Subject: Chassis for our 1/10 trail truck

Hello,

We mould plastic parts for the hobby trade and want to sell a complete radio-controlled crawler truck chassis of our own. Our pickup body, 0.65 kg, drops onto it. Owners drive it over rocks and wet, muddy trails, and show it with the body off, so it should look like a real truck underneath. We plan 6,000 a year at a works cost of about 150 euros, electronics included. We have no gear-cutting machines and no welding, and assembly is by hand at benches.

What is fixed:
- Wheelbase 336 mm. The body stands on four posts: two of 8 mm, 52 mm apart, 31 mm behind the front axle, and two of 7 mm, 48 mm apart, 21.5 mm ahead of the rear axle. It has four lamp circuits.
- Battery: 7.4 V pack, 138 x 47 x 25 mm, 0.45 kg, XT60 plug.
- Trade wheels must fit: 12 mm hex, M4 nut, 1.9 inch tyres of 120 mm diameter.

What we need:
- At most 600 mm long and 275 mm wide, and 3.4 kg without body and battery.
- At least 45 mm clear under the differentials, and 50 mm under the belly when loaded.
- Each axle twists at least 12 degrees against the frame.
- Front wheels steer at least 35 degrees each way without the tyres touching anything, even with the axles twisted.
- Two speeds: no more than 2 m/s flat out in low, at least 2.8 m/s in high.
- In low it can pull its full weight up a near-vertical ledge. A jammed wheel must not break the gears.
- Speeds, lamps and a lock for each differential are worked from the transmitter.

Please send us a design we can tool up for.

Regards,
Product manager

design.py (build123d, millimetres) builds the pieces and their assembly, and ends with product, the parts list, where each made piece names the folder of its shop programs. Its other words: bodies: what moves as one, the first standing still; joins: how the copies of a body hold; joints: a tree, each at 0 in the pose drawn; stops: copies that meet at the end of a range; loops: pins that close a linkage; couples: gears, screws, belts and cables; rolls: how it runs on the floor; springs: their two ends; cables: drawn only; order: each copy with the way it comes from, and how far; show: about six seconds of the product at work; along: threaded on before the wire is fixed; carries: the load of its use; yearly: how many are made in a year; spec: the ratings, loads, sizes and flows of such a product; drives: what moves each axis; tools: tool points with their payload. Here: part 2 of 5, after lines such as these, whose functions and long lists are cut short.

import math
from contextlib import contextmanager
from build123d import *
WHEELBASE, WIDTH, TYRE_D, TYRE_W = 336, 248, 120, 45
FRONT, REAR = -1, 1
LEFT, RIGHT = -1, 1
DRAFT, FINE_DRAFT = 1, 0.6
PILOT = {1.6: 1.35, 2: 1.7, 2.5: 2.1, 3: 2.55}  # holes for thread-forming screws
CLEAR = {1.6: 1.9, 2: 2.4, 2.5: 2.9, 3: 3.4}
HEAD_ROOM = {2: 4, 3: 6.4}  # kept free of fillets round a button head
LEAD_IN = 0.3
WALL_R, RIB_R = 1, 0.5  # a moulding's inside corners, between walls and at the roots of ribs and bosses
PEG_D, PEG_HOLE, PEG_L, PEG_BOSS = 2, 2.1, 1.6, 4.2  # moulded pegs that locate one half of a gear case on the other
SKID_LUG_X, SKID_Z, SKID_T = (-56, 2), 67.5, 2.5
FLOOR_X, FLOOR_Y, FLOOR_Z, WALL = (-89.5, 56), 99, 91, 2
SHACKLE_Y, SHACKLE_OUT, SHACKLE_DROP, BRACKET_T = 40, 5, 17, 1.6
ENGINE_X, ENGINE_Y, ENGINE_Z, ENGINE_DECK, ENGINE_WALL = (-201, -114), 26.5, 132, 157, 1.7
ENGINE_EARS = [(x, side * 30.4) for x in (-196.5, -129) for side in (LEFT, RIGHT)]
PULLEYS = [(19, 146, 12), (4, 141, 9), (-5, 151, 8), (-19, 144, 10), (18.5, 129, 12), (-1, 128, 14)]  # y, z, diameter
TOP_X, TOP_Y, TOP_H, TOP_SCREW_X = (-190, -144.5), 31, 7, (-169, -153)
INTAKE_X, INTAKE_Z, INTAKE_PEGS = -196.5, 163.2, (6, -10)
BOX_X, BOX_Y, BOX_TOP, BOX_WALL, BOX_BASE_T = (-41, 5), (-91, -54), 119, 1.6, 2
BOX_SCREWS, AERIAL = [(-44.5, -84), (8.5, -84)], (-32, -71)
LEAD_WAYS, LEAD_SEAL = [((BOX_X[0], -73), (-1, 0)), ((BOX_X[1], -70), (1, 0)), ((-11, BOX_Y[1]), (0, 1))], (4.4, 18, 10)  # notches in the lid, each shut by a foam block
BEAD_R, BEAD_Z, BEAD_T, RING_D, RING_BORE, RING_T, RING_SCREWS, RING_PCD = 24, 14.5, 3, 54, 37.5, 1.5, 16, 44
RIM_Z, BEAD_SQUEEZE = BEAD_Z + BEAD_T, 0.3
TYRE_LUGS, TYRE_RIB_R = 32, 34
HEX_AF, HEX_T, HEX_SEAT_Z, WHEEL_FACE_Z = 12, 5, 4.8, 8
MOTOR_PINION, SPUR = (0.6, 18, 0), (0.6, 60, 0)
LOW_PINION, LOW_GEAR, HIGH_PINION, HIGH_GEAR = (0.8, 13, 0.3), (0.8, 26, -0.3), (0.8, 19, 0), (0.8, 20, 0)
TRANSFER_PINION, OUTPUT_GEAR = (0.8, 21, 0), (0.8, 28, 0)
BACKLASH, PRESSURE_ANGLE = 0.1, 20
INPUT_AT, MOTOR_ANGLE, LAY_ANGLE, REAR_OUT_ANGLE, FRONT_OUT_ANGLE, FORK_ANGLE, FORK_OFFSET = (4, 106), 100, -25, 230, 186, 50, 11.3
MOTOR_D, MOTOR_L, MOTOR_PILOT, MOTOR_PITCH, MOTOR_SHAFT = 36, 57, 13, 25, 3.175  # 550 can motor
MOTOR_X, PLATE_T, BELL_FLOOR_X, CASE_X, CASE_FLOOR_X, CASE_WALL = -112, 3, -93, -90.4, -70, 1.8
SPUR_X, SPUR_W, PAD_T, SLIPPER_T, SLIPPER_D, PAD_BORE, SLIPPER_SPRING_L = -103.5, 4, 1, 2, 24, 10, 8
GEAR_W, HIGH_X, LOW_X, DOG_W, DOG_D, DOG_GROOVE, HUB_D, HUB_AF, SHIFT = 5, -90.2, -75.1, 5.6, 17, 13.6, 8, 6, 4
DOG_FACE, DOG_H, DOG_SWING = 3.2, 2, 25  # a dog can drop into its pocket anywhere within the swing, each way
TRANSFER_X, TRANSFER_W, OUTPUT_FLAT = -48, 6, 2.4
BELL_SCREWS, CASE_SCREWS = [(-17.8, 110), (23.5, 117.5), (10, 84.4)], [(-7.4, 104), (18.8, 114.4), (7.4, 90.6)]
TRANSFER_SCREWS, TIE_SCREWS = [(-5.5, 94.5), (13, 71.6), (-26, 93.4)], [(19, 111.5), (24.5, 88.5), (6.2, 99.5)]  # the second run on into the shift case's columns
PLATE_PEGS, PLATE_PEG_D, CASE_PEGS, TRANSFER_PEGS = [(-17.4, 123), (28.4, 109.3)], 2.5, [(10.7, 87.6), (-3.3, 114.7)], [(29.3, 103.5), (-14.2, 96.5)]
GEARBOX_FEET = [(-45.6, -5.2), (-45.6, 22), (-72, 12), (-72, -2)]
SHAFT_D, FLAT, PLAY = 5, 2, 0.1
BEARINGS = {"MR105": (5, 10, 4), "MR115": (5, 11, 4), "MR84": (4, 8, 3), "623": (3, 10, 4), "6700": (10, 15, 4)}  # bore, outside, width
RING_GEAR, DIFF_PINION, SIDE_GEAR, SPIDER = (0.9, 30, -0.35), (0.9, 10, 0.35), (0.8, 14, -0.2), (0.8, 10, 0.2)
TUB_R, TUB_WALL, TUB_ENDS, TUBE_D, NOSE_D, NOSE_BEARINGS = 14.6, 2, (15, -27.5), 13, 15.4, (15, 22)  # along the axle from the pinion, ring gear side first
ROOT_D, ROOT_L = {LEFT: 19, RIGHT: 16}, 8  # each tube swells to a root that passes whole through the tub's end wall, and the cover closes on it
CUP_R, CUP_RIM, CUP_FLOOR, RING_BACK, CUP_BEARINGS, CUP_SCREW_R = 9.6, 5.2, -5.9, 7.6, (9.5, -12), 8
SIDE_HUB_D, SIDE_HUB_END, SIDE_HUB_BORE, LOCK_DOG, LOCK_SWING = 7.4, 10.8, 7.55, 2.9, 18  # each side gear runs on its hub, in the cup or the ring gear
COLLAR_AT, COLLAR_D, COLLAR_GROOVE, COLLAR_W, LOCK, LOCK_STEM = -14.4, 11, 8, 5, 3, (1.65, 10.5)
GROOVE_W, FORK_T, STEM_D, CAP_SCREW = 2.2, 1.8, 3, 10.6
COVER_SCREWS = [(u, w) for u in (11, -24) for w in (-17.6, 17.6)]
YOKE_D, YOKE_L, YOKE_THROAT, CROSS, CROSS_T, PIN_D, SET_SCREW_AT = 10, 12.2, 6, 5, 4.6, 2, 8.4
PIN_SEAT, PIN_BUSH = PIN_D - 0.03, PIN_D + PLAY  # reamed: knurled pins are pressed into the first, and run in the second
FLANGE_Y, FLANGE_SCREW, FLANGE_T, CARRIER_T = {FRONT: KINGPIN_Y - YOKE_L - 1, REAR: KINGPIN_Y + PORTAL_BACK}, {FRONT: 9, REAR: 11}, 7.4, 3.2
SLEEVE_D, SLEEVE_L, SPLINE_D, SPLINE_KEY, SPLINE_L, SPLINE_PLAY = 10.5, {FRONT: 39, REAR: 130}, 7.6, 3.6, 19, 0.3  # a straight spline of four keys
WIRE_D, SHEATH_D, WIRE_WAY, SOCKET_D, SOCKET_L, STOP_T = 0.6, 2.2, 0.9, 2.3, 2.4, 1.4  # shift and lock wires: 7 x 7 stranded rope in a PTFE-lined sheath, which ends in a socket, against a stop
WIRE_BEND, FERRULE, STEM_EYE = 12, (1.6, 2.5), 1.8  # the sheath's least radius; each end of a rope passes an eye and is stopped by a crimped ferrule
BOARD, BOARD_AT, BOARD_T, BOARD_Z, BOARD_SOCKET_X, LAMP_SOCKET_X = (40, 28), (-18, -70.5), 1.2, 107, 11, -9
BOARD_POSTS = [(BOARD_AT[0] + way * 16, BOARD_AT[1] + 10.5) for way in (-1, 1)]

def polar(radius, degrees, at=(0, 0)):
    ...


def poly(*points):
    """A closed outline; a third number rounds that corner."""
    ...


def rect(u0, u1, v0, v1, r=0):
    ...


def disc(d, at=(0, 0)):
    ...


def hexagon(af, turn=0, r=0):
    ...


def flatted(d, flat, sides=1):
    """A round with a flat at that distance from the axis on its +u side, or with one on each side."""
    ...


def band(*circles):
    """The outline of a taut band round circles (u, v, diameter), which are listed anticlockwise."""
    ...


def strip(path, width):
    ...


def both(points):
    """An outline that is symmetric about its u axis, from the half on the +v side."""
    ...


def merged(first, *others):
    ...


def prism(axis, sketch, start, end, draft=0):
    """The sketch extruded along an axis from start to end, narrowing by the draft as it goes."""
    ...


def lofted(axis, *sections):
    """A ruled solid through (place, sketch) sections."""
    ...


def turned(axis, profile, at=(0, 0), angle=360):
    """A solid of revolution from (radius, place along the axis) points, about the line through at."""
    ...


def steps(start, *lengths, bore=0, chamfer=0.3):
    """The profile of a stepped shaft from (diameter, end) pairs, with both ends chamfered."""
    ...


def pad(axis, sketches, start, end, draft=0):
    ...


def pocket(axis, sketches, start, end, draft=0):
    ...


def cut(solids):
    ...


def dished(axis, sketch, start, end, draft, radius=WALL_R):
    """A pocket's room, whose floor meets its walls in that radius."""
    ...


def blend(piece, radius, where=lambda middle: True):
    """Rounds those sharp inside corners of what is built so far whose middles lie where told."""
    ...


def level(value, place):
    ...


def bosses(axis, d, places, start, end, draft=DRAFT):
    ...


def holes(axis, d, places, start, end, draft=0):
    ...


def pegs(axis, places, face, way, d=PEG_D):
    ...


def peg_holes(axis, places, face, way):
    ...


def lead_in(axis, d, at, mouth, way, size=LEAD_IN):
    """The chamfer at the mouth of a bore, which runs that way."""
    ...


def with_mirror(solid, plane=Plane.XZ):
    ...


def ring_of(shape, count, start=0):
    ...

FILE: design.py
def make_shackle():
    """Origin on its pin, which runs along x; the bow hangs toward -y."""
    bar, bow, leg = 2.8, 4.2, 3.6
    centre = -(SHACKLE_DROP - bow - bar / 2)
    with BuildPart() as shackle:
        lean = math.degrees(math.atan2(bow - leg, -centre))
        ends = [Vector(*polar(bow, a, (0, centre))) for a in (lean, -90, 180 - lean)]
        route = Wire([Edge.make_line(ends[0] + Vector(*polar(-centre - 1, 90 + lean)), ends[0]), Edge.make_three_point_arc(*ends), Edge.make_line(ends[2], ends[2] + Vector(*polar(-centre - 1, 90 - lean)))])
        add(Solid.sweep(Face(Wire.make_circle(bar / 2, Plane(route @ 0, z_dir=route % 0))), route))
        add(with_mirror(turned("X", [(0, 2.1), (2.2, 2.1), (2.6, 2.5), (2.6, 4.7), (2.2, 5.1), (0, 5.1)]), Plane.YZ))
        holes("X", 2.1, (0, 0), 0, 6)
        holes("X", PILOT[2], (0, 0), 0, -6)
    return shackle.part


# ======== Replica engine and receiver box ========
def make_engine_block():
    (x0, x1), y, z, deck, w, step = ENGINE_X, ENGINE_Y, ENGINE_Z, ENGINE_DECK, ENGINE_WALL, -141
    with BuildPart() as block:
        pad("Z", rect(x0, step, -y, y), z, deck, DRAFT)
        add(prism("X", both([(0, 0), (0, y - 0.6), (11, y - 3), (19.5, 13, 8), (19.5, 0)]).rotate(Axis.Z, 90).translate((0, z)), step - 1, x1))
        blend(block, RIB_R)
        pad("X", poly((-y + 0.5, deck - 1), (-y + 0.5, 124, 2), (-20, 120), (20, 120), (y - 0.5, 124, 2), (y - 0.5, deck - 1)), x0 + w - 0.4, x0 - 1.2)
        add([prism("X", both([(0, 0), (0, y + 0.4), (11.6, y - 2), (20.6, 13.4, 8), (20.6, 0)]).rotate(Axis.Z, 90).translate((0, z)), x, x + 1.6) & prism("Z", rect(x, x + 1.6, -30, 30), z, deck, FINE_DRAFT) for x in (-135, -123, -117)])
        cut(dished("Z", rect(x0 + w - 0.6, step - w, -y + w, y - w, 1.5), z - 14, deck - w, FINE_DRAFT))
        cut(prism("X", both([(-1, 0), (-1, y - 0.5 - w), (10.3, y - 3 - w), (19.5 - w, 12.3, 7), (19.5 - w, 0)]).rotate(Axis.Z, 90).translate((0, z)), step - 4, x1 + 1))
        belt = band(*[(*PULLEYS[k][:2], PULLEYS[k][2] + 1) for k in (0, 2, 3, 5, 4)])
        pad("X", belt - band(*[(*PULLEYS[k][:2], PULLEYS[k][2] - 2) for k in (0, 2, 3, 5, 4)]), x0 - 1.2, x0 - 2.2)
        for u, v, d in PULLEYS:
            bosses("X", d, (u, v), x0 - 1.2, x0 - 3.2, 3)
            pocket("X", disc(d - 2.6, (u, v)) - disc(d / 3, (u, v)), x0 - 3.2, x0 - 1.6, 3)
        pad("Z", [band((u, v, 5.6), (u, math.copysign(y - 0.2, v), 5.6)) - rect(x0 - 5, x1, -y + 1, y - 1) for u, v in ENGINE_EARS], z, z + 2)
        holes("Z", CLEAR[2], ENGINE_EARS, z - 1, z + 3)
        holes("Z", CLEAR[2], [(x, 0) for x in TOP_SCREW_X], deck - w - 1, deck + 1)
        holes("Z", 3.1, [(INTAKE_X, v) for v in INTAKE_PEGS], deck - w - 1, deck + 1)
    return block.part


def make_engine_top():
    (x0, x1), y, z, h, w = TOP_X, TOP_Y, ENGINE_DECK, TOP_H, ENGINE_WALL
    cylinders = [x0 + 12 + 8.5 * k for k in range(4)]
    with BuildPart() as top:
        pad("Z", both([(x0, 0), (x0, y - 3, 2), (x0 + 4, y, 2), (x1 - 2, y, 2), (x1, y - 3, 2), (x1, 0)]), z, z + h, 14)
        pad("Z", rect(x0 + 2, x1 - 3, -5.5, 5.5, 2), z + h, z + h + 2.2, 25)
        for x in cylinders:
            add(with_mirror(lofted("Y", *[(v, poly((x + dx - 3.2, z + h - 1), (x + dx - 1.8, z + h + up, 1), (x + dx + 1.8, z + h + up, 1), (x + dx + 3.2, z + h - 1))) for v, dx, up in ((3, -2, 1.6), (9, -1, 3), (14, 0, 2.6), (18, 0, 0.6))])))
            add(with_mirror(prism("Z", rect(x - 2, x + 2, 20.5, y - 3, 0.8), z + h, z + h + 1.8, 12)))
        add(with_mirror(prism("Z", rect(cylinders[0] - 4, cylinders[-1] + 4, 22.5, 25.5), z + h, z + h + 1, 12)))
        plenum = lofted("X", (x0, poly((-6, z + 1), (-4, z + h + 1.5, 2), (4, z + h + 1.5, 2), (6, z + 1))), (x0 + 8, poly((-8, z + 1), (-5, z + h + 3, 2), (5, z + h + 3, 2), (8, z + 1))))
        add(plenum & prism("Z", rect(x0 + 0.3, x0 + 7.7, -10, 10), z, z + h + 4, 5))
        cut(dished("Z", rect(x0 + w + 0.4, x1 - w, -y + w + 1, y - w - 1, 3), z, z + h - w + 0.4, 14))
        cut(dished("Z", rect(x0 + 4, x1 - 5, -3.6, 3.6, 2), z + 1, z + h + 0.5, 5))
        bosses("Z", 4.6, [(x, 0) for x in TOP_SCREW_X], z + h + 1, z)
        holes("Z", PILOT[2], [(x, 0) for x in TOP_SCREW_X], z, z + 5.5)
    return top.part


def make_intake():
    at, pipe = (INTAKE_X, INTAKE_Z), 3.4
    with BuildPart() as intake:
        add(turned("Y", [(0, 11), (pipe, 11, 2), (pipe, -14), (5, -16), (6, -17), (6, -30, 1), (4.2, -30), (4, -18), (1.8, -16), (1.55, 9), (0, 9)], at))
        bosses("Z", 5, [(INTAKE_X, v) for v in INTAKE_PEGS], INTAKE_Z - 2.2, ENGINE_DECK)
        bosses("Z", 3, [(INTAKE_X, v) for v in INTAKE_PEGS], ENGINE_DECK, ENGINE_DECK - ENGINE_WALL, 0)
    return intake.part


def make_box_base():
    (x0, x1), (y0, y1), z = BOX_X, BOX_Y, FLOOR_Z
    with BuildPart() as base:
        pad("Z", merged(rect(x0 - 0.5, x1 + 0.5, y0 - 0.5, y1 + 0.5, 2.5), band(*[(*p, 7) for p in BOX_SCREWS])), z, z + BOX_BASE_T)
        lip = BOX_WALL + 0.2
        pad("Z", rect(x0 + lip, x1 - lip, y0 + lip, y1 - lip, 1.5) - rect(x0 + lip + 1, x1 - lip - 1, y0 + lip + 1, y1 - lip - 1, 0.5), z + BOX_BASE_T, z + BOX_BASE_T + 1.5)
        cut([prism("Z", rect(-LEAD_SEAL[0], 0, -LEAD_SEAL[1] / 2, LEAD_SEAL[1] / 2), z + BOX_BASE_T, z + BOX_BASE_T + 2).moved(Plane(p, x_dir=way).location) for p, way in LEAD_WAYS])
        bosses("Z", 4.8, BOARD_POSTS, z + BOX_BASE_T, BOARD_Z, FINE_DRAFT)
        holes("Z", PILOT[2], BOARD_POSTS, BOARD_Z, BOARD_Z - 6)
        holes("Z", 2, BOARD_POSTS, z, BOARD_Z - 7.5, FINE_DRAFT)
        holes("Z", CLEAR[2], BOX_SCREWS, z, z + BOX_BASE_T)
    return base.part


def make_box_lid():
    (x0, x1), (y0, y1), z, w, ridge = BOX_X, BOX_Y, FLOOR_Z + BOX_BASE_T, BOX_WALL, -23

    def shell(inset):
        roof = poly((x0 - 1, z - 1), (x0 - 1, BOX_TOP - 3.5 - inset), (ridge, BOX_TOP - inset), (x1 + 1, BOX_TOP - inset), (x1 + 1, z - 1))
        body = prism("Z", rect(x0 + inset, x1 - inset, y0 + inset, y1 - inset, 3 - inset), z, BOX_TOP + 1, DRAFT) & prism("Y", roof, y0 - 1, y1 + 1)
        return body.fillet(w - inset / 2, [e for e in body.edges() if e.bounding_box().min.Z > z + 5 and abs(e.center().X - ridge) > 0.01])

    with BuildPart() as lid:
        add(shell(0))
        pad("Z", band(*[(*p, 7) for p in BOX_SCREWS]), z, z + 2)
        bosses("Z", 5.4, AERIAL, BOX_TOP - 3, BOX_TOP + 3, 6)
        cut(shell(w))
        holes("Z", 1.3, AERIAL, BOX_TOP + 4, BOX_TOP - 5)
        holes("Z", CLEAR[2], BOX_SCREWS, z, z + 2)
        notch = prism("X", poly((-7, z - 1), (-6.4, z + 8.5, 2), (6.4, z + 8.5, 2), (7, z - 1)), -3, 3)
        cut([notch.moved(Plane(p, x_dir=way).location) for p, way in LEAD_WAYS])
    return lid.part


# ======== Wheels: origin in the tyre's middle plane, +z outward ========
CARCASS = [(BEAD_R + 0.2, RIM_Z + BEAD_SQUEEZE), (RING_D / 2 + 0.3, RIM_Z + BEAD_SQUEEZE), (29, 19.6, 3), (40, 21.3, 30), (54.5, 19, 9), (56.4, 0)]
TYRE_ROOM = [(54.4, 0), (52.7, 17.3, 7.4), (40, 19.3, 28), (30, 17.6, 3), (27.4, BEAD_Z - BEAD_SQUEEZE), (BEAD_R + 0.2, BEAD_Z - BEAD_SQUEEZE)]


def whole(half):
    """A profile with its mirror image below z = 0; its last point lies on z = 0 and is rounded."""
    return [*half[:-1], (*half[-1], 60), *[(p[0], -p[1], *p[2:]) for p in half[-2::-1]]]


def make_tyre():
    r, w, pitch = TYRE_D / 2, TYRE_W / 2, 360 / TYRE_LUGS
    lugs = []
    for k, reach in enumerate((8.8, 10.4)):
        side = poly((36.5, 19.9), (38.5, w - 0.3), (47, w, 20), (54, w - 0.9), (r - 1.7, w - 2.8, 1.5), (r - 0.25, reach), (55.2, reach - 0.5), (54, 14), (51.5, 18.6), (45, 19.6))
        lug = prism("Y", side, -4, 4) & prism("Z", poly((35, -1.5), (54, -2.8), (r + 1, -2.9), (r + 1, 2.9), (54, 2.8), (35, 1.5)), 0, w + 1)
        lug -= [prism("X", rect(v - 0.4, v + 0.4, reach + 1.6, 17.5), r - 2.2, r + 1) for v in (-1.1, 1.1)]
        lugs.append(lug.rotate(Axis.Z, k * pitch))
    blocks = [poly((-4.6, 1.4), (0.5, 0.6), (4.2, 4), (1.6, 8.6), (-2.4, 6.6)), poly((-3.8, 0.5), (2.2, 0.6), (4, 4.4), (0.4, 8), (-3, 5))]
    lugs += [prism("X", block, 55.2, r - 0.15, 6).rotate(Axis.Z, (k + 0.5) * pitch) for k, block in enumerate(blocks)]
    lugs += [lug.rotate(Axis.X, 180) for lug in lugs]
    with BuildPart() as tyre:
        add(turned("Z", [*whole(CARCASS), *whole(TYRE_ROOM[::-1])[::-1]]).rotate(Axis.Z, pitch / 2))
        add([copy for lug in lugs for copy in ring_of(lug, TYRE_LUGS // 2)])
        add(with_mirror(turned("Z", [(TYRE_RIB_R - 0.8, 19.8), (TYRE_RIB_R - 0.4, 21), (TYRE_RIB_R + 0.4, 21), (TYRE_RIB_R + 0.8, 19.8)]).rotate(Axis.Z, pitch / 2), Plane.XY))
    return tyre.part


def make_foam():
    """Fills the tyre."""
    with BuildPart() as foam:
        add(turned("Z", [(27.8, 0), (28.2, 13.5, 2), (40, 18.8, 8), (52.2, 16.6, 8), (54.1, 0), (52.2, -16.6, 8), (40, -18.8, 8), (28.2, -13.5, 2)]))
    return foam.part


def make_bead_ring():
    """Holds the two beads apart."""
    with BuildPart() as ring:
        add(turned("Z", [(BEAD_R + 0.15, 0), (BEAD_R + 0.35, BEAD_Z), (26.3, BEAD_Z), (26.5, 0), (26.3, -BEAD_Z), (BEAD_R + 0.35, -BEAD_Z)]))
    return ring.part


RING_HOLES = [polar(RING_PCD / 2, 360 * k / RING_SCREWS) for k in range(RING_SCREWS)]
RING_WINDOWS = [[(*polar(math.hypot(RING_PCD / 2 + u, v), 360 * (k + 0.5) / RING_SCREWS + math.degrees(math.atan2(v, RING_PCD / 2 + u))), 0.4) for u, v in ((-0.7, -1.3), (1.3, -1.3), (1.3, 1.3), (-0.7, 1.3))] for k in range(RING_SCREWS)]


def make_wheel():
    back, face = -RIM_Z - 2, WHEEL_FACE_Z
    with BuildPart() as wheel:
        add(turned("Z", [(22.4, back), (RING_D / 2, back), (RING_D / 2, -RIM_Z), (BEAD_R, -RIM_Z), (BEAD_R - 0.35, RIM_Z), (20.2, RIM_Z), (20, face - 0.5, 0.8), (10, face - 0.5), (9.5, face + 1.2), (5.6, face + 1.2),
                         (5.4, face), (2.1, face), (2.1, 0), (8.6, 0), (8.9, face - 3, 0.8), (22.1, face - 3, 0.8)]))
        pocket("Z", hexagon(HEX_AF + 0.15), 0, HEX_SEAT_Z, FINE_DRAFT)
        pocket("Z", ring_of(poly((11.8, 0, 0.6), (14, -2.4, 0.6), (17, -1.7, 0.6), (17, 1.7, 0.6), (14, 2.4, 0.6)), 10), face, face - 4, DRAFT)
        holes("Z", 1.8, [polar(17.8, 36 * k + 18) for k in range(10)], face, face - 4)
        holes("Z", 1.8, [polar(7.5, 60 * k + 30) for k in range(6)], face + 2, face - 2.2)
        holes("Z", PILOT[1.6], RING_HOLES, RIM_Z, RIM_Z - 4.5)
    return wheel.part


def make_beadlock_ring():
    with BuildPart() as ring:
        pad("Z", disc(RING_D) - disc(RING_BORE), 0, RING_T)
        holes("Z", CLEAR[1.6], RING_HOLES, 0, RING_T)
        pocket("Z", [poly(*window) for window in RING_WINDOWS], 0, RING_T)
    return ring.part


# ======== Gears ========
def centres(first, second):
    return first[0] * (first[1] + second[1]) / 2


def tip_radius(gear):
    return gear[0] * (gear[1] / 2 + 1 + gear[2])


def flank(module, teeth, shift, depth=1.25):
    """(radius, half the tooth's angle) of an involute tooth, from depth modules under the pitch line to its tip."""
    alpha, pitch = math.radians(PRESSURE_ANGLE), module * teeth / 2
    base, root, tip = pitch * math.cos(alpha), pitch + module * (shift - depth), pitch + module * (shift + 0.95)
    at_base = (math.pi / 2 + 2 * shift * math.tan(alpha) - BACKLASH / module / 2) / teeth + math.tan(alpha) - alpha
    start = max(base, root)
    involute = [(r, math.degrees(at_base - math.tan(a := math.acos(min(base / r, 1))) + a)) for r in (start, (start + tip) / 2, tip)]
    return [(root, involute[0][1] + 0.4), *involute] if base > root + 0.05 else involute


def toothed(gear):
    """A spur gear's outline, with fully rounded roots and a tooth on the +u axis."""
    points, pitch, root, edges = flank(*gear, 0.95), 360 / gear[1], tip_radius(gear) - 2.25 * gear[0], []
    for k in range(gear[1]):
        up, down = ([polar(r, k * pitch + way * a) for r, a in points] for way in (-1, 1))
        edges += [Edge.make_three_point_arc(*side[-3:]) for side in (up, down)] + [Edge.make_line(*side[:2]) for side in (up, down) if len(side) > 3]
        edges += [Edge.make_line(up[-1], down[-1]), Edge.make_three_point_arc(down[0], polar(root, (k + 0.5) * pitch), polar(points[0][0], (k + 1) * pitch - points[0][1]))]
    face = Face(Wire(edges))
    return face if face.normal_at().Z > 0 else -face


def cone_point(gear, mate, share, height):
    """(radius, z) on a bevel gear whose apex is the origin: at that share of the cone's length, so many modules above the pitch cone."""
    module, cone = gear[0], math.atan2(gear[1], mate[1])
    return share * module * (gear[1] / 2 + height * math.cos(cone)), share * module * (mate[1] / 2 - height * math.sin(cone))


def bevel_teeth(gear, mate, toe, back, inside):
    """The toothed blank of a straight bevel gear, flat at z = back; inside closes its profile from the axis to the toe."""
    module, teeth, shift = gear
    cone = math.atan2(teeth, mate[1])
    virtual, heel = teeth / math.cos(cone), cone_point(gear, mate, 1, shift + 0.9)
    blank = turned("Z", [*inside, cone_point(gear, mate, toe, shift - 1.35), cone_point(gear, mate, toe, shift + 0.9), heel, (heel[0] + 0.05, back), (0, back)])
    side = [polar(r, 180 / virtual - a, (-module * virtual / 2, 0)) for r, a in flank(module, virtual, shift)]
    side = [side[0], side[-2], side[-1]] if len(side) > 3 else side
    r, z = cone_point(gear, mate, 1, 0)

    def gap(share):
        near, beyond = [(u * share, v * share) for u, v in side], ((side[-1][0] + module) * share, 0)
        far = [(u, -v) for u, v in near[::-1]]
        section = Wire([Edge.make_three_point_arc(*near), Edge.make_line(near[-1], beyond), Edge.make_line(beyond, far[0]), Edge.make_three_point_arc(*far), Edge.make_line(far[-1], near[0])])
        return section.moved(Plane((r * share, 0, z * share), x_dir=(math.cos(cone), 0, -math.sin(cone)), z_dir=(math.sin(cone), 0, math.cos(cone))).location)

    return blank.cut(*ring_of(Solid.make_loft([gap(toe - 0.02), gap(1.35)], True), teeth, 180 / teeth))


def meshing(phase, gear, mate, way):
    """The angle at which mate stands in mesh with gear, which stands at phase; way is the direction from gear to mate."""
    return way + 180 + 180 / mate[1] - (phase - way) * gear[1] / mate[1]


def keyed_bore(d=SHAFT_D, flat=FLAT, sides=1):
    return flatted(d + PLAY, flat + PLAY / 2, sides)


def two_flats(start, end, flat=FLAT):
    return [(start, end, flat, turn) for turn in (0, 180)]


def dog_pockets(d, dog, swing):
    """Two sectors, on the u axis, between whose walls dogs of that width can swing so far each way."""
    waist = (dog / 2 + 0.25) / math.cos(math.radians(swing))
    mouth = waist + d * math.tan(math.radians(swing))
    return both([(d, 0), (d, mouth), (0, waist), (-d, mouth), (-d, 0)]) & disc(d)


def keyed_gear(gear, width, bore):
    with BuildPart() as wheel:
        pad("Z", toothed(gear) - bore, 0, width)
    return wheel.part


def flats(start, end, flat=FLAT, turn=0):
    cut(prism("Z", rect(flat, 6, -6, 6), start, end).rotate(Axis.Z, turn))


# ======== Gearbox: shafts and gears have +z toward the rear ========
MOTOR_AT = polar(centres(MOTOR_PINION, SPUR), MOTOR_ANGLE, INPUT_AT)
LAY_AT = polar(centres(LOW_PINION, LOW_GEAR), LAY_ANGLE, INPUT_AT)
OUT_AT = {REAR: polar(centres(TRANSFER_PINION, OUTPUT_GEAR), REAR_OUT_ANGLE, LAY_AT)}
OUT_AT[FRONT] = polar(centres(OUTPUT_GEAR, OUTPUT_GEAR), FRONT_OUT_ANGLE, OUT_AT[REAR])
FORK_AT = polar(FORK_OFFSET, FORK_ANGLE, INPUT_AT)
MOTOR_SCREWS = [(MOTOR_AT[0] + side * MOTOR_PITCH / 2, MOTOR_AT[1]) for side in (LEFT, RIGHT)]
LAY_PHASE = meshing(0, LOW_PINION, LOW_GEAR, LAY_ANGLE)
HIGH_PHASE = meshing(0, HIGH_PINION, HIGH_GEAR, LAY_ANGLE)
OUT_PHASE = {REAR: meshing(LAY_PHASE, TRANSFER_PINION, OUTPUT_GEAR, REAR_OUT_ANGLE)}
OUT_PHASE[FRONT] = meshing(OUT_PHASE[REAR], OUTPUT_GEAR, OUTPUT_GEAR, FRONT_OUT_ANGLE)
TRANSFER_FLOOR_X, TRANSFER_FACE_X = TRANSFER_X - 0.2, TRANSFER_X + TRANSFER_W + 0.2
DOG_X, HUB_X = LOW_X - 0.2 - DOG_W, (HIGH_X + GEAR_W + 0.05, LOW_X - 0.05)
SLIPPER_X = (SPUR_X - PAD_T - SLIPPER_T, SPUR_X + SPUR_W + PAD_T)
SLIPPER_NUT_X = SLIPPER_X[0] - SLIPPER_SPRING_L - 0.8
OUT_HALF, SHIFT_STOP_X = TRANSFER_W / 2 + 0.3, TRANSFER_FLOOR_X - SOCKET_L

# Shafts: the start, then (diameter, end) of each length; and their flats as (start, end, distance from the axis, turn)
INPUT_SHAFT = (SLIPPER_NUT_X - 6.5, (4, SLIPPER_NUT_X + 3), (SHAFT_D, CASE_X - 0.1), (6.4, HIGH_X), (SHAFT_D, CASE_FLOOR_X + 0.1), (4, CASE_FLOOR_X + 3.1))
INPUT_FLATS = [(SLIPPER_NUT_X + 2, SLIPPER_X[1] + SLIPPER_T, FLAT, 0), (HIGH_X, CASE_FLOOR_X + 1, FLAT, 0)]
LAYSHAFT = (CASE_X - 4.1, (SHAFT_D, HUB_X[0]), (HUB_D, HUB_X[1]), (SHAFT_D, TRANSFER_FACE_X + 0.1), (4, TRANSFER_FACE_X + 3.1))
LAY_FLATS = [(HUB_X[0] - 1, HUB_X[1] + 1, HUB_AF / 2, 90), (HUB_X[0] - 1, HUB_X[1] + 1, HUB_AF / 2, 270), (TRANSFER_X - 0.1, TRANSFER_FACE_X + 1, FLAT, 0)]
OUTPUT_SHAFT = (-OUT_HALF - 4, (SHAFT_D, -OUT_HALF), (6, OUT_HALF), (SHAFT_D, OUT_HALF + 4 + YOKE_L - YOKE_THROAT))
OUTPUT_FLATS = [(-OUT_HALF - 1, OUT_HALF + 1, OUTPUT_FLAT, 0), *two_flats(OUT_HALF + 4.5, OUT_HALF + 11)]
RELIEF = 1.5  # at the end of a thread


def relief(d, pitch, start, end):
    cut(turned("Z", [(d / 2 - 0.65 * pitch, start), (d / 2 + 0.01, start), (d / 2 + 0.01, end), (d / 2 - 0.65 * pitch, end)]))


def shaft(lengths, milled=()):
    with BuildPart() as piece:
        add(turned("Z", steps(*lengths)))
        for flat in milled:
            flats(*flat)
    return piece.part


def make_input_shaft():
    with BuildPart() as piece:
        add(shaft(INPUT_SHAFT, INPUT_FLATS))
        relief(4, 0.7, INPUT_SHAFT[1][1] - RELIEF, INPUT_SHAFT[1][1])
    return piece.part


def make_layshaft():
    return shaft(LAYSHAFT, LAY_FLATS)


def make_output_shaft():
    return shaft(OUTPUT_SHAFT, OUTPUT_FLATS)


PINION_HUB, PINION_HUB_D, PINION_BORE, PINION_SCREW_AT = 5, 8.6, 3.2, -2.6


def make_motor_pinion():
    with BuildPart() as pinion:
        pad("Z", toothed(MOTOR_PINION), 0, SPUR_W + 1)
        bosses("Z", PINION_HUB_D, (0, 0), 0, -PINION_HUB, 0)
        holes("Z", PINION_BORE, (0, 0), -PINION_HUB, SPUR_W + 1)
        holes("X", 3, (0, PINION_SCREW_AT), 0, 6)
    return pinion.part


def make_spur_gear():
    return keyed_gear(SPUR, SPUR_W, disc(SHAFT_D + PLAY))


def make_slipper_plate():
    with BuildPart() as plate:
        pad("Z", disc(SLIPPER_D) - keyed_bore(), 0, SLIPPER_T)
    return plate.part


def make_slipper_pad():
    with BuildPart() as friction:
        pad("Z", disc(SLIPPER_D) - disc(PAD_BORE), 0, PAD_T)
    return friction.part


def make_high_pinion():
    with BuildPart() as pinion:
        pad("Z", toothed(HIGH_PINION) - keyed_bore(), 0, GEAR_W)
        pad("Z", disc(8.6) - keyed_bore(), GEAR_W, LOW_X - HIGH_X)
    return pinion.part


def make_low_pinion():
    return keyed_gear(LOW_PINION, GEAR_W, keyed_bore())


def dog_gear(gear, start, end, turn):
    with BuildPart() as wheel:
        pad("Z", toothed(gear) - disc(SHAFT_D + PLAY), 0, GEAR_W)
        pad("Z", ring_of(rect(4.2, 5.8, -DOG_FACE / 2, DOG_FACE / 2, 0.3), 2, turn), start, end)
    return wheel.part


def make_low_gear():
    return dog_gear(LOW_GEAR, 0, -DOG_H, 0)


def make_high_gear():
    return dog_gear(HIGH_GEAR, GEAR_W, GEAR_W + DOG_H, round(LAY_PHASE - HIGH_PHASE))


def groove(d, outside, middle):
    return turned("Z", [(d / 2, middle - GROOVE_W / 2), (outside / 2, middle - GROOVE_W / 2), (outside / 2, middle + GROOVE_W / 2), (d / 2, middle + GROOVE_W / 2)])


def make_dog_ring():
    with BuildPart() as ring:
        pad("Z", disc(DOG_D) - (disc(HUB_D + 0.15) & rect(-5, 5, -HUB_AF / 2 - 0.07, HUB_AF / 2 + 0.07)), 0, DOG_W)
        for face, floor in ((0, DOG_H + PLAY), (DOG_W, DOG_W - DOG_H - PLAY)):
            pocket("Z", dog_pockets(12.1, DOG_FACE, DOG_SWING), face, floor)
        cut(groove(DOG_GROOVE, DOG_D, DOG_W / 2))
    return ring.part


def make_transfer_pinion():
    return keyed_gear(TRANSFER_PINION, TRANSFER_W, keyed_bore())


def make_output_gear():
    return keyed_gear(OUTPUT_GEAR, TRANSFER_W, keyed_bore(6, OUTPUT_FLAT))


def fork(reach, throat, start, end):
    """Its stem lies on z from start to end; the prongs straddle a groove of diameter throat, at x = -reach."""
    r = throat / 2 + 0.2
    with BuildPart() as piece:
        plate = prism("Z", band((0, 0, 4.4), (-reach, 0, 2 * r + 3.6)) - disc(2 * r, (-reach, 0)) - both([(-reach, r), (-reach - 1.5, r), (-reach - 1.5, r + 3), (-reach - r - 3, r + 3)]), -FORK_T, FORK_T)
        add(plate & prism("X", rect(-20, 20, -FORK_T / 2, FORK_T / 2), 0, -reach - 2, FINE_DRAFT))
        bosses("Z", 4.6, (0, 0), -FORK_T / 2, FORK_T / 2, 0)
        add(turned("Z", steps(start, (STEM_D, end))))
        holes("X", 1.1, (0, end - math.copysign(STEM_EYE, end)), -2, 2)
    return piece.part


FORK_X, FORK_REACH, SHIFT_STEM = DOG_X + DOG_W / 2, math.dist(FORK_AT, LAY_AT), (-13.8, 20)


def make_shift_fork():
    return fork(FORK_REACH, DOG_GROOVE, *SHIFT_STEM)


def seat(axis, name, at, mouth, way, through=None):
    """A bearing's seat, size for size as a thumb press in nylon, with 0.2 of end play and a lip for the outer ring. It is sunk from the face at mouth; through runs a hole on to there."""
    bore, outside, width = BEARINGS[name]
    floor = mouth + way * (width + 0.2)
    holes(axis, outside, at, mouth - way * 0.01, floor)
    lead_in(axis, outside, at, mouth, way)
    holes(axis, min(outside - 1.8, bore + 3.2), at, floor, floor + way * 0.3 if through is None else through)


def bell_body(inset, end):
    """The spur cover: wide round the motor's screws, narrowing over the pinion."""
    start, mid = MOTOR_X + PLATE_T, SPUR_X + SPUR_W + 2
    rows = [(start, 42.8, 29.6, 35.4), (start + 3, 42.6, 29.4, 35), (mid - inset + 2, 42.1, 28.9, 19), (end, 41.8, 28.6, 9 + 4.5 * max(inset, 0))]
    return lofted("X", *[(x, band((*INPUT_AT, a - 2 * inset), (*LAY_AT, b - 2 * inset), (*MOTOR_AT, m - 2 * inset))) for x, a, b, m in rows])


def make_bell_housing():
    start = MOTOR_X + PLATE_T
    with BuildPart() as bell:
        add(bell_body(0, CASE_X))
        ribs = [prism("X", strip([INPUT_AT, polar(45, a, INPUT_AT)], 1.6), start, CASE_X, FINE_DRAFT) for a in range(64, 156, 18)]
        add([rib & bell_body(-1.3, CASE_X) for rib in ribs])
        bosses("X", 4.8, BELL_SCREWS, start, start + 7)
        bosses("X", PEG_BOSS, PLATE_PEGS, start, start + 3)
        room = bell_body(CASE_WALL, BELL_FLOOR_X)
        cut(room.fillet(WALL_R, room.faces().sort_by(Axis.X)[-1].edges()) - [prism("X", disc(d, at), start, CASE_X, -FINE_DRAFT) for d, at in ((4.4, BELL_SCREWS[1]), (3.2, PLATE_PEGS[1]))])
        pegs("X", PLATE_PEGS, start, -1, PLATE_PEG_D)
        peg_holes("X", CASE_PEGS, CASE_X, -1)
        pad("X", merged(disc(14, INPUT_AT), disc(14, LAY_AT), disc(6.5, FORK_AT)), BELL_FLOOR_X, CASE_X - 5.5)
        blend(bell, RIB_R, lambda p: level(p.X, BELL_FLOOR_X))
        holes("X", HEAD_ROOM[2], CASE_SCREWS, BELL_FLOOR_X - WALL_R, BELL_FLOOR_X, DRAFT)
        holes("X", PILOT[2], BELL_SCREWS, start, start + 6)
        holes("X", CLEAR[2], CASE_SCREWS, BELL_FLOOR_X - 1, CASE_X)
        holes("X", STEM_D + 0.25, FORK_AT, CASE_X, CASE_X - 6)
        seat("X", "MR105", INPUT_AT, CASE_X, -1, CASE_X - 6)
        seat("X", "MR105", LAY_AT, CASE_X, -1)
    return bell.part

PLATE_OUTLINE = [(-22.5, 112, 4), (-17.3, 96.5, 12), (-5.5, 84.7, 12), (11, 78.6, 5), (32.5, 88, 6), (32.5, 110, 6), (17, 147, 14), (-19.5, 147, 14)]
PLATE_PEG_HOLE, PLATE_SLOT_PLAY = PLATE_PEG_D + 0.05, 0.3  # one peg stands in a round hole, the other in a slot that points at it
PLATE_HOLES = [(MOTOR_PILOT + 0.1, MOTOR_AT), (11, INPUT_AT), (PLATE_PEG_HOLE, PLATE_PEGS[0]), *[(CLEAR[3], at) for at in MOTOR_SCREWS], *[(2.5, at) for at in BELL_SCREWS]]
PLATE_SLOT = [tuple(b + way * PLATE_SLOT_PLAY * (b - a) / math.dist(*PLATE_PEGS) for a, b in zip(*PLATE_PEGS)) for way in (-1, 1)]


def make_motor_plate():
    """Drawn in y and z of the chassis, lying flat."""
    with BuildPart() as plate:
        pad("Z", poly(*PLATE_OUTLINE), 0, PLATE_T)
        for d, at in PLATE_HOLES:
            holes("Z", d, at, 0, PLATE_T)
        pocket("Z", band(*[(*at, PLATE_PEG_HOLE) for at in PLATE_SLOT]), 0, PLATE_T)
    return plate.part


def foot(at, start, end, top):
    """A foot on the skid plate, with its web up to the case."""
    y = at[1]
    pad("X", rect(y - 3.5, y + 3.5, SKID_Z, SKID_Z + 8.5, 0.5), start, end, FINE_DRAFT)
    pad("X", rect(y - 1.3, y + 1.3, SKID_Z + 8, top), start, end, FINE_DRAFT)


def make_shift_case():
    back, neck_end = CASE_FLOOR_X + 2, TRANSFER_FLOOR_X - 2
    rooms = [(INPUT_AT, 2 * tip_radius(HIGH_PINION) + 1.4), (LAY_AT, 2 * tip_radius(LOW_GEAR) + 1.6), (FORK_AT, 6)]
    with BuildPart() as case:
        legs = [rect(fy - 1.5, fy + 1.5, SKID_Z + 7.5, INPUT_AT[1] - 3) for _, fy in GEARBOX_FEET[2:]]
        pad("X", merged(band(*[(*at, d + 2 * CASE_WALL) for at, d in rooms]), disc(6, TIE_SCREWS[1]), *legs), CASE_X, back, FINE_DRAFT)
        blend(case, WALL_R)
        for (fx, fy), top in zip(GEARBOX_FEET[2:], (84, 94)):  # each leg tapers to its foot on the skid plate
            pocket("Y", poly((CASE_X, top), (fx - 3.5, SKID_Z + 8.2), (fx - 3.5, SKID_Z), (CASE_X, SKID_Z)), fy - 2, fy + 2)
            pad("X", rect(fy - 3.5, fy + 3.5, SKID_Z, SKID_Z + 8.5, 0.5), fx - 3.5, back, FINE_DRAFT)
        bosses("X", 11.6, INPUT_AT, back, back + 2.8)
        blend(case, WALL_R, lambda p: level(p.X, back))
        # Columns carry the transfer case, each with a web to the neck
        pad("X", merged(disc(13.6, LAY_AT), *[strip([LAY_AT, at], 1.8) for at in TIE_SCREWS], *[disc(5.4, at) for at in TIE_SCREWS]), back, neck_end, FINE_DRAFT)
        blend(case, RIB_R, lambda p: p.X > back + 5)
        bosses("X", 9.9, LAY_AT, neck_end, neck_end + 1.5, 0)
        bosses("X", 4.8, CASE_SCREWS, CASE_X, CASE_X + 7)
        bosses("X", 6.6, FORK_AT, back, back + 3)
        bosses("X", PEG_BOSS, CASE_PEGS, CASE_X, CASE_X + 3)
        cut(dished("X", band(*[(*at, d) for at, d in rooms]), CASE_X, CASE_FLOOR_X, FINE_DRAFT, 0.6) - [prism("X", disc(4.4, at), CASE_X, back, -FINE_DRAFT) for at in CASE_SCREWS])
        pegs("X", CASE_PEGS, CASE_X, -1)
        holes("X", PILOT[2], CASE_SCREWS, CASE_X, CASE_X + 6)
        holes("X", PILOT[2] + 0.1, TIE_SCREWS, neck_end, neck_end - 10.5, FINE_DRAFT)
        holes("X", STEM_D + 0.25, FORK_AT, CASE_FLOOR_X, back + 4)
        seat("X", "MR84", INPUT_AT, CASE_FLOOR_X, 1)
        seat("X", "MR105", LAY_AT, CASE_FLOOR_X, 1)
        holes("X", 7.4, LAY_AT, neck_end + 1.5, CASE_FLOOR_X + 4, FINE_DRAFT)
        holes("Z", PILOT[3], GEARBOX_FEET[2:], SKID_Z - 1, SKID_Z + 8)
    return case.part


def transfer_outline(grow):
    return merged(*[disc(2 * (tip_radius(gear) + 0.5 + grow), at) for at, gear in ((LAY_AT, TRANSFER_PINION), (OUT_AT[REAR], OUTPUT_GEAR), (OUT_AT[FRONT], OUTPUT_GEAR))])


def transfer_flange():
    return merged(transfer_outline(CASE_WALL), *[disc(4.8, at) for at in TRANSFER_SCREWS + TIE_SCREWS], *[disc(PEG_BOSS, at) for at in TRANSFER_PEGS])


def make_transfer_case():
    front = TRANSFER_FLOOR_X - 2
    with BuildPart() as case:
        pad("X", transfer_flange(), TRANSFER_FACE_X, front, FINE_DRAFT)
        foot(GEARBOX_FEET[0], TRANSFER_FACE_X, TRANSFER_FACE_X - 7.2, 77)
        foot(GEARBOX_FEET[1], TRANSFER_FACE_X, TRANSFER_FACE_X - 7.2, 88)
        to_fork = math.degrees(math.atan2(FORK_AT[1] - LAY_AT[1], FORK_AT[0] - LAY_AT[0]))
        pad("X", strip([polar(9.9, to_fork, LAY_AT), polar(FORK_REACH + 2.6, to_fork, LAY_AT)], 5.4), TRANSFER_FLOOR_X, SHIFT_STOP_X - STOP_T, FINE_DRAFT)
        holes("X", SOCKET_D, FORK_AT, TRANSFER_FLOOR_X, SHIFT_STOP_X)
        holes("X", WIRE_WAY, FORK_AT, TRANSFER_FLOOR_X, SHIFT_STOP_X - STOP_T)
        bosses("X", 13.8, OUT_AT[FRONT], front, TRANSFER_FLOOR_X - 5.3)
        bosses("X", 13.8, OUT_AT[REAR], front, TRANSFER_FLOOR_X - 6)
        pocket("X", transfer_outline(0), TRANSFER_FACE_X, TRANSFER_FLOOR_X, FINE_DRAFT)
        holes("X", PILOT[2], TRANSFER_SCREWS, TRANSFER_FACE_X, TRANSFER_FACE_X - 6.8)
        holes("X", CLEAR[2], TIE_SCREWS, TRANSFER_FACE_X, front)
        peg_holes("X", TRANSFER_PEGS, TRANSFER_FACE_X, -1)
        holes("X", 10, LAY_AT, TRANSFER_FLOOR_X, front)
        seat("X", "MR105", OUT_AT[FRONT], TRANSFER_FLOOR_X, -1, front - 4)
        seat("X", "MR105", OUT_AT[REAR], TRANSFER_FLOOR_X, -1)
        holes("Z", PILOT[3], GEARBOX_FEET[:2], SKID_Z - 1, SKID_Z + 8)
    return case.part


def make_transfer_cover():
    back = TRANSFER_FACE_X + 2
    with BuildPart() as cover:
        pad("X", transfer_flange(), TRANSFER_FACE_X, back)
        bosses("X", 13.8, OUT_AT[FRONT], back, TRANSFER_FACE_X + 6)
        bosses("X", 13.8, OUT_AT[REAR], back, TRANSFER_FACE_X + 5.3)
        bosses("X", 11.6, LAY_AT, back, TRANSFER_FACE_X + 4.6)
        pegs("X", TRANSFER_PEGS, TRANSFER_FACE_X, -1)
        holes("X", CLEAR[2], TRANSFER_SCREWS + TIE_SCREWS, TRANSFER_FACE_X, back + 1)
        seat("X", "MR84", LAY_AT, TRANSFER_FACE_X, 1)
        seat("X", "MR105", OUT_AT[FRONT], TRANSFER_FACE_X, 1)
        seat("X", "MR105", OUT_AT[REAR], TRANSFER_FACE_X, 1, back + 4)
    return cover.part


# ======== Universal joints and driveshafts ========
def yoke_blank():
    r, ear = YOKE_D / 2, 2.1
    with BuildPart() as yoke:
        add(turned("Z", [(0, -3), (r - 0.15, -3), (r, YOKE_L - 1.4), (3.3, YOKE_L - 1.4), (3.25, YOKE_L), (0, YOKE_L)]))
        add(prism("Y", poly((ear, -ear, ear - 0.1), (ear + 0.1, YOKE_THROAT - 1.8), (r + 1, YOKE_THROAT + 1.2), (r + 1, YOKE_L), (-r - 1, YOKE_L), (-r - 1, YOKE_THROAT + 1.2), (-ear - 0.1, YOKE_THROAT - 1.8), (-ear, -ear, ear - 0.1)), -r - 1, r + 1), mode=Mode.INTERSECT)
        pocket("X", poly((-CROSS / 2 - 0.12, -3), (-CROSS / 2 - 0.04, YOKE_THROAT, 0.5), (CROSS / 2 + 0.04, YOKE_THROAT, 0.5), (CROSS / 2 + 0.12, -3)), -r - 1, r + 1)
        holes("Z", SHAFT_D + 0.05, (0, 0), YOKE_L, YOKE_L - 0.8)
        pocket("Z", flatted(SHAFT_D + 0.05, FLAT + 0.08, 2), YOKE_L, YOKE_THROAT - 1)
    return yoke.part


def make_yoke():
    """Origin in the middle of the joint; the hub lies toward +z, the ears' pin along y and the set screw along x."""
    with BuildPart() as yoke:
        add(yoke_blank())
        holes("Y", PIN_SEAT, (0, 0), -YOKE_D, YOKE_D)
        holes("X", 3, (0, SET_SCREW_AT), 0, YOKE_D)
    return yoke.part


def cross_outline():
    return rect(-CROSS / 2, CROSS / 2, -CROSS / 2, CROSS / 2, 0.8)


def make_cross():
    with BuildPart() as block:
        pad("Z", cross_outline(), -CROSS_T / 2, CROSS_T / 2)
        holes("X", PIN_BUSH, (0, 0), -CROSS, CROSS)
        holes("Y", PIN_BUSH, (0, 0), -CROSS, CROSS)
    return block.part


SPLINE_AT, SLEEVE_PIN_AT = YOKE_L - YOKE_THROAT, 14
DRIVE_STUB, DRIVE_STUB_FLATS = (0, (SHAFT_D, SPLINE_AT), (SPLINE_D, SPLINE_AT + SPLINE_L)), two_flats(-1, SPLINE_AT - 0.5)


def spline_gaps(key):
    """The four gaps between keys of that width."""
    return ring_of(rect(key / 2, SPLINE_D, key / 2, SPLINE_D), 4)


def spline_bore():
    return disc(SPLINE_D + SPLINE_PLAY) - spline_gaps(SPLINE_KEY + SPLINE_PLAY)


def make_drive_stub():
    """One is pinned in each sleeve, and one slides in it with 15 to 18 mm engaged."""
    with BuildPart() as stub:
        add(shaft(DRIVE_STUB, DRIVE_STUB_FLATS))
        pocket("Z", spline_gaps(SPLINE_KEY), SPLINE_AT, SPLINE_AT + SPLINE_L)
        holes("X", PIN_BUSH, (0, SPLINE_AT + SLEEVE_PIN_AT), -SPLINE_D, SPLINE_D)
    return stub.part


def sleeve(end):
    with BuildPart() as tube:
        pad("Z", disc(SLEEVE_D) - spline_bore(), 0, SLEEVE_L[end])
        holes("X", PIN_SEAT, (0, SLEEVE_PIN_AT), -SLEEVE_D, SLEEVE_D)
    return tube.part


def make_front_sleeve():
    return sleeve(FRONT)


def make_rear_sleeve():
    return sleeve(REAR)


# ======== Differentials: origin at the gears' apex, +z along the axle toward the ring gear, +x along the pinion ========
PINION_END = NOSE_BEARINGS[1] + 4 + YOKE_L - YOKE_THROAT
CUP_SCREWS = [polar(CUP_SCREW_R, a) for a in (70, 110, 250, 290)]
CUP_END, SHAFT_TIP, SPIDER_BACK = CUP_BEARINGS[1] - 2.3, PIN_D / 2 + 0.15, 6.65


def pinion_flats():
    return ring_of(prism("Y", poly((FLAT + 0.03, PINION_END - 5.6), (4, PINION_END - 5.6), (4, PINION_END), (FLAT - 0.03, PINION_END)), -3, 3), 2)


def make_diff_pinion():
    """Its own axis is z."""
    with BuildPart() as pinion:
        add(bevel_teeth(DIFF_PINION, RING_GEAR, 0.77, NOSE_BEARINGS[0] - 0.6, [(0, cone_point(DIFF_PINION, RING_GEAR, 0.77, -1)[1])]))
        add(turned("Z", [(0, NOSE_BEARINGS[0] - 1), (3.2, NOSE_BEARINGS[0] - 1), (3.2, NOSE_BEARINGS[0]), (SHAFT_D / 2, NOSE_BEARINGS[0]), (SHAFT_D / 2, PINION_END - 0.3), (SHAFT_D / 2 - 0.3, PINION_END), (0, PINION_END)]))
        cut(pinion_flats())
    return pinion.part


def make_ring_gear():
    seat_at = CUP_BEARINGS[0]
    with BuildPart() as ring:
        add(bevel_teeth(RING_GEAR, DIFF_PINION, 0.77, RING_BACK, [(0, -CUP_FLOOR), (6.3, -CUP_FLOOR), (6.3, CUP_RIM), (CUP_R + 0.05, CUP_RIM), (CUP_R + 0.05, cone_point(RING_GEAR, DIFF_PINION, 0.77, -1.7)[1])]))
        add(turned("Z", steps(RING_BACK - 1, (11.4, seat_at), (10, seat_at + 4))))
        holes("Z", SHAFT_D + 0.15, (0, 0), 0, seat_at + 4)
        holes("Z", SIDE_HUB_BORE, (0, 0), 0, SIDE_HUB_END + 0.2)
        lead_in("Z", SHAFT_D + 0.15, (0, 0), seat_at + 4, -1, 0.6)
        holes("Z", CLEAR[1.6], CUP_SCREWS, CUP_RIM, RING_BACK)
    return ring.part


def cup_slot():
    """Takes the dogs of the lock collar."""
    return prism("Z", dog_pockets(12, LOCK_DOG, LOCK_SWING), CUP_END, CUP_BEARINGS[1] - 0.2)


def cup_blank():
    back, seat_at = CUP_FLOOR - 1.6, CUP_BEARINGS[1]
    with BuildPart() as cup:
        bosses("Z", 2 * CUP_R, (0, 0), CUP_RIM, back, FINE_DRAFT)
        add(turned("Z", steps(back + 1, (11.4, seat_at + 4), (10, CUP_END))))
        pocket("Z", merged(disc(13), rect(-6.85, 6.85, -5.1, 5.1, 1)), CUP_RIM, CUP_FLOOR, FINE_DRAFT)
        holes("Z", SHAFT_D + 0.15, (0, 0), 0, CUP_END)
        holes("Z", SIDE_HUB_BORE, (0, 0), 0, -SIDE_HUB_END - 0.2)
        cut(cup_slot())
    return cup.part


def make_diff_cup():
    with BuildPart() as cup:
        add(cup_blank())
        holes("X", PIN_SEAT, (0, 0), -CUP_R - 1, CUP_R + 1)
        holes("Z", 1.6, CUP_SCREWS, CUP_RIM, CUP_RIM - 4)
    return cup.part


def make_side_gear():
    with BuildPart() as gear:
        add(bevel_teeth(SIDE_GEAR, SPIDER, 0.66, -CUP_FLOOR - 0.1, [(0, cone_point(SIDE_GEAR, SPIDER, 0.66, -1.55)[1])]).rotate(Axis.Z, 180 / SIDE_GEAR[1]))
        add(turned("Z", [(0, -CUP_FLOOR - 0.1), (SIDE_HUB_D / 2, -CUP_FLOOR - 0.1), (SIDE_HUB_D / 2, SIDE_HUB_END - LEAD_IN), (SIDE_HUB_D / 2 - LEAD_IN, SIDE_HUB_END), (0, SIDE_HUB_END)]))
        pocket("Z", keyed_bore(sides=2), 0, SIDE_HUB_END)
        lead_in("Z", 2 * FLAT + PLAY, (0, 0), SIDE_HUB_END, -1, 0.45)
    return gear.part


def make_spider():
    with BuildPart() as gear:
        add(bevel_teeth(SPIDER, SIDE_GEAR, 0.66, SPIDER_BACK, [(0, cone_point(SPIDER, SIDE_GEAR, 0.66, -1.15)[1])]))
        holes("Z", PIN_D + PLAY, (0, 0), 0, 7)
    return gear.part


def make_lock_collar():
    with BuildPart() as collar:
        pad("Z", disc(COLLAR_D) - keyed_bore(sides=2), 0, -COLLAR_W)
        pad("Z", ring_of(rect(3, 4.9, -LOCK_DOG / 2, LOCK_DOG / 2, 0.3), 2), 0, DOG_H)
        lead_in("Z", 2 * FLAT + PLAY, (0, 0), -COLLAR_W, 1, 1.1)
        cut(groove(COLLAR_GROOVE, COLLAR_D, -COLLAR_W / 2))
    return collar.part


LOCK_FORK_AT, LOCK_REACH, LOCK_STEM_L = COLLAR_AT - COLLAR_W / 2, math.hypot(*LOCK_STEM), 20
GUIDE_END, LOCK_STOP_AT = TUB_ENDS[1] - 6, LOCK_FORK_AT - LOCK_STEM_L - LOCK - 0.8 - STOP_T  # the end of the stem's guide, and the floor of the sheath's socket


def make_lock_fork():
    return fork(LOCK_REACH, COLLAR_GROOVE, 3.2, -LOCK_STEM_L)


def make_bearing_cap():
    """Lies on x = 0 and covers the bearing toward -x; its lip is on the +z side."""
    outside, width = BEARINGS["6700"][1:]
    with BuildPart() as cap:
        pad("X", rect(-CAP_SCREW - 2.4, CAP_SCREW + 2.4, -width / 2, width / 2 + 1), 0, -3.5, FINE_DRAFT)
        add(prism("Z", disc(outside + 3.6), -4, 4) & prism("X", rect(-outside / 2 - 0.9, outside / 2 + 0.9, -width / 2, width / 2 + 1), 0, -12, FINE_DRAFT))
        holes("Z", outside, (0, 0), -width, width / 2 + 0.05)
        holes("Z", outside - 1.8, (0, 0), 0, width)
        holes("X", CLEAR[2], [(side * CAP_SCREW, 0.5) for side in (-1, 1)], 1, -4)
    return cap.part


def cover_flange():
    """The joint of housing and cover, in (along the axle, up)."""
    r = TUB_R + TUB_WALL
    return merged(rect(TUB_ENDS[1] - 4, TUB_ENDS[0] + TUB_WALL, -r, r, 3), *[disc(5.2, at) for at in COVER_SCREWS])


def make_diff_cover():
    """Lies on x = 0 and bulges toward -x; y runs along the axle toward the ring gear."""
    (a, b), r = TUB_ENDS, TUB_R

    def dome(inset):
        rows = [(0, 0, 0), (-8.6, 0.3, 1.2), (-r - 1.6 + inset, 3.5, 9)]
        return lofted("X", *[(x, rect(b - 1.7 + du * 1.6 + inset, a + 1.7 - du + inset * -1, -r - 1.7 + dw + inset, r + 1.7 - dw - inset, 3 - inset)) for x, du, dw in rows])

    with BuildPart() as cover:
        pad("X", cover_flange(), 0, -2)
        add(dome(0))
        pad("X", [rect(u - 0.8, u + 0.8, -6.5, 6.5) for u in range(-17, 10, 6)], -r - 1.2, -r - 2.2, 10)
        blend(cover, 0.3, lambda p: p.X < -1.5)
        room = dome(1.7)
        cut(room.fillet(WALL_R, [edge for level_edges in room.edges().filter_by(Plane.YZ).group_by(Axis.X)[:2] for edge in level_edges]))
        for side, beyond in ((LEFT, a + 3), (RIGHT, b - 5)):
            holes("Y", ROOT_D[side] + 2 * PLAY, (0, 0), 0, beyond)
        holes("X", 4, COVER_SCREWS, -12, -2)
        holes("X", CLEAR[2], COVER_SCREWS, 0, -2)
    return cover.part


# ======== Axles: origin on the axle's line, +x toward the middle of the chassis ========
def tapered_ear(sketch, y0, y1, start, end):
    """A plate across y, cut to the sketch, whose faces take their draft along x."""
    return prism("Y", sketch, y0 - 1, y1 + 1) & prism("X", rect(y0, y1, -50, 50), start, end, FINE_DRAFT)


def flange_outline(end, grow=0):
    """The end of an axle, with an ear for each screw."""
    return band((FLANGE_SCREW[end], 0, 6 + 2 * grow), (0, 0.01, 14.6 + 2 * grow), (-FLANGE_SCREW[end], 0, 6 + 2 * grow), (0, -0.01, 14.6 + 2 * grow))
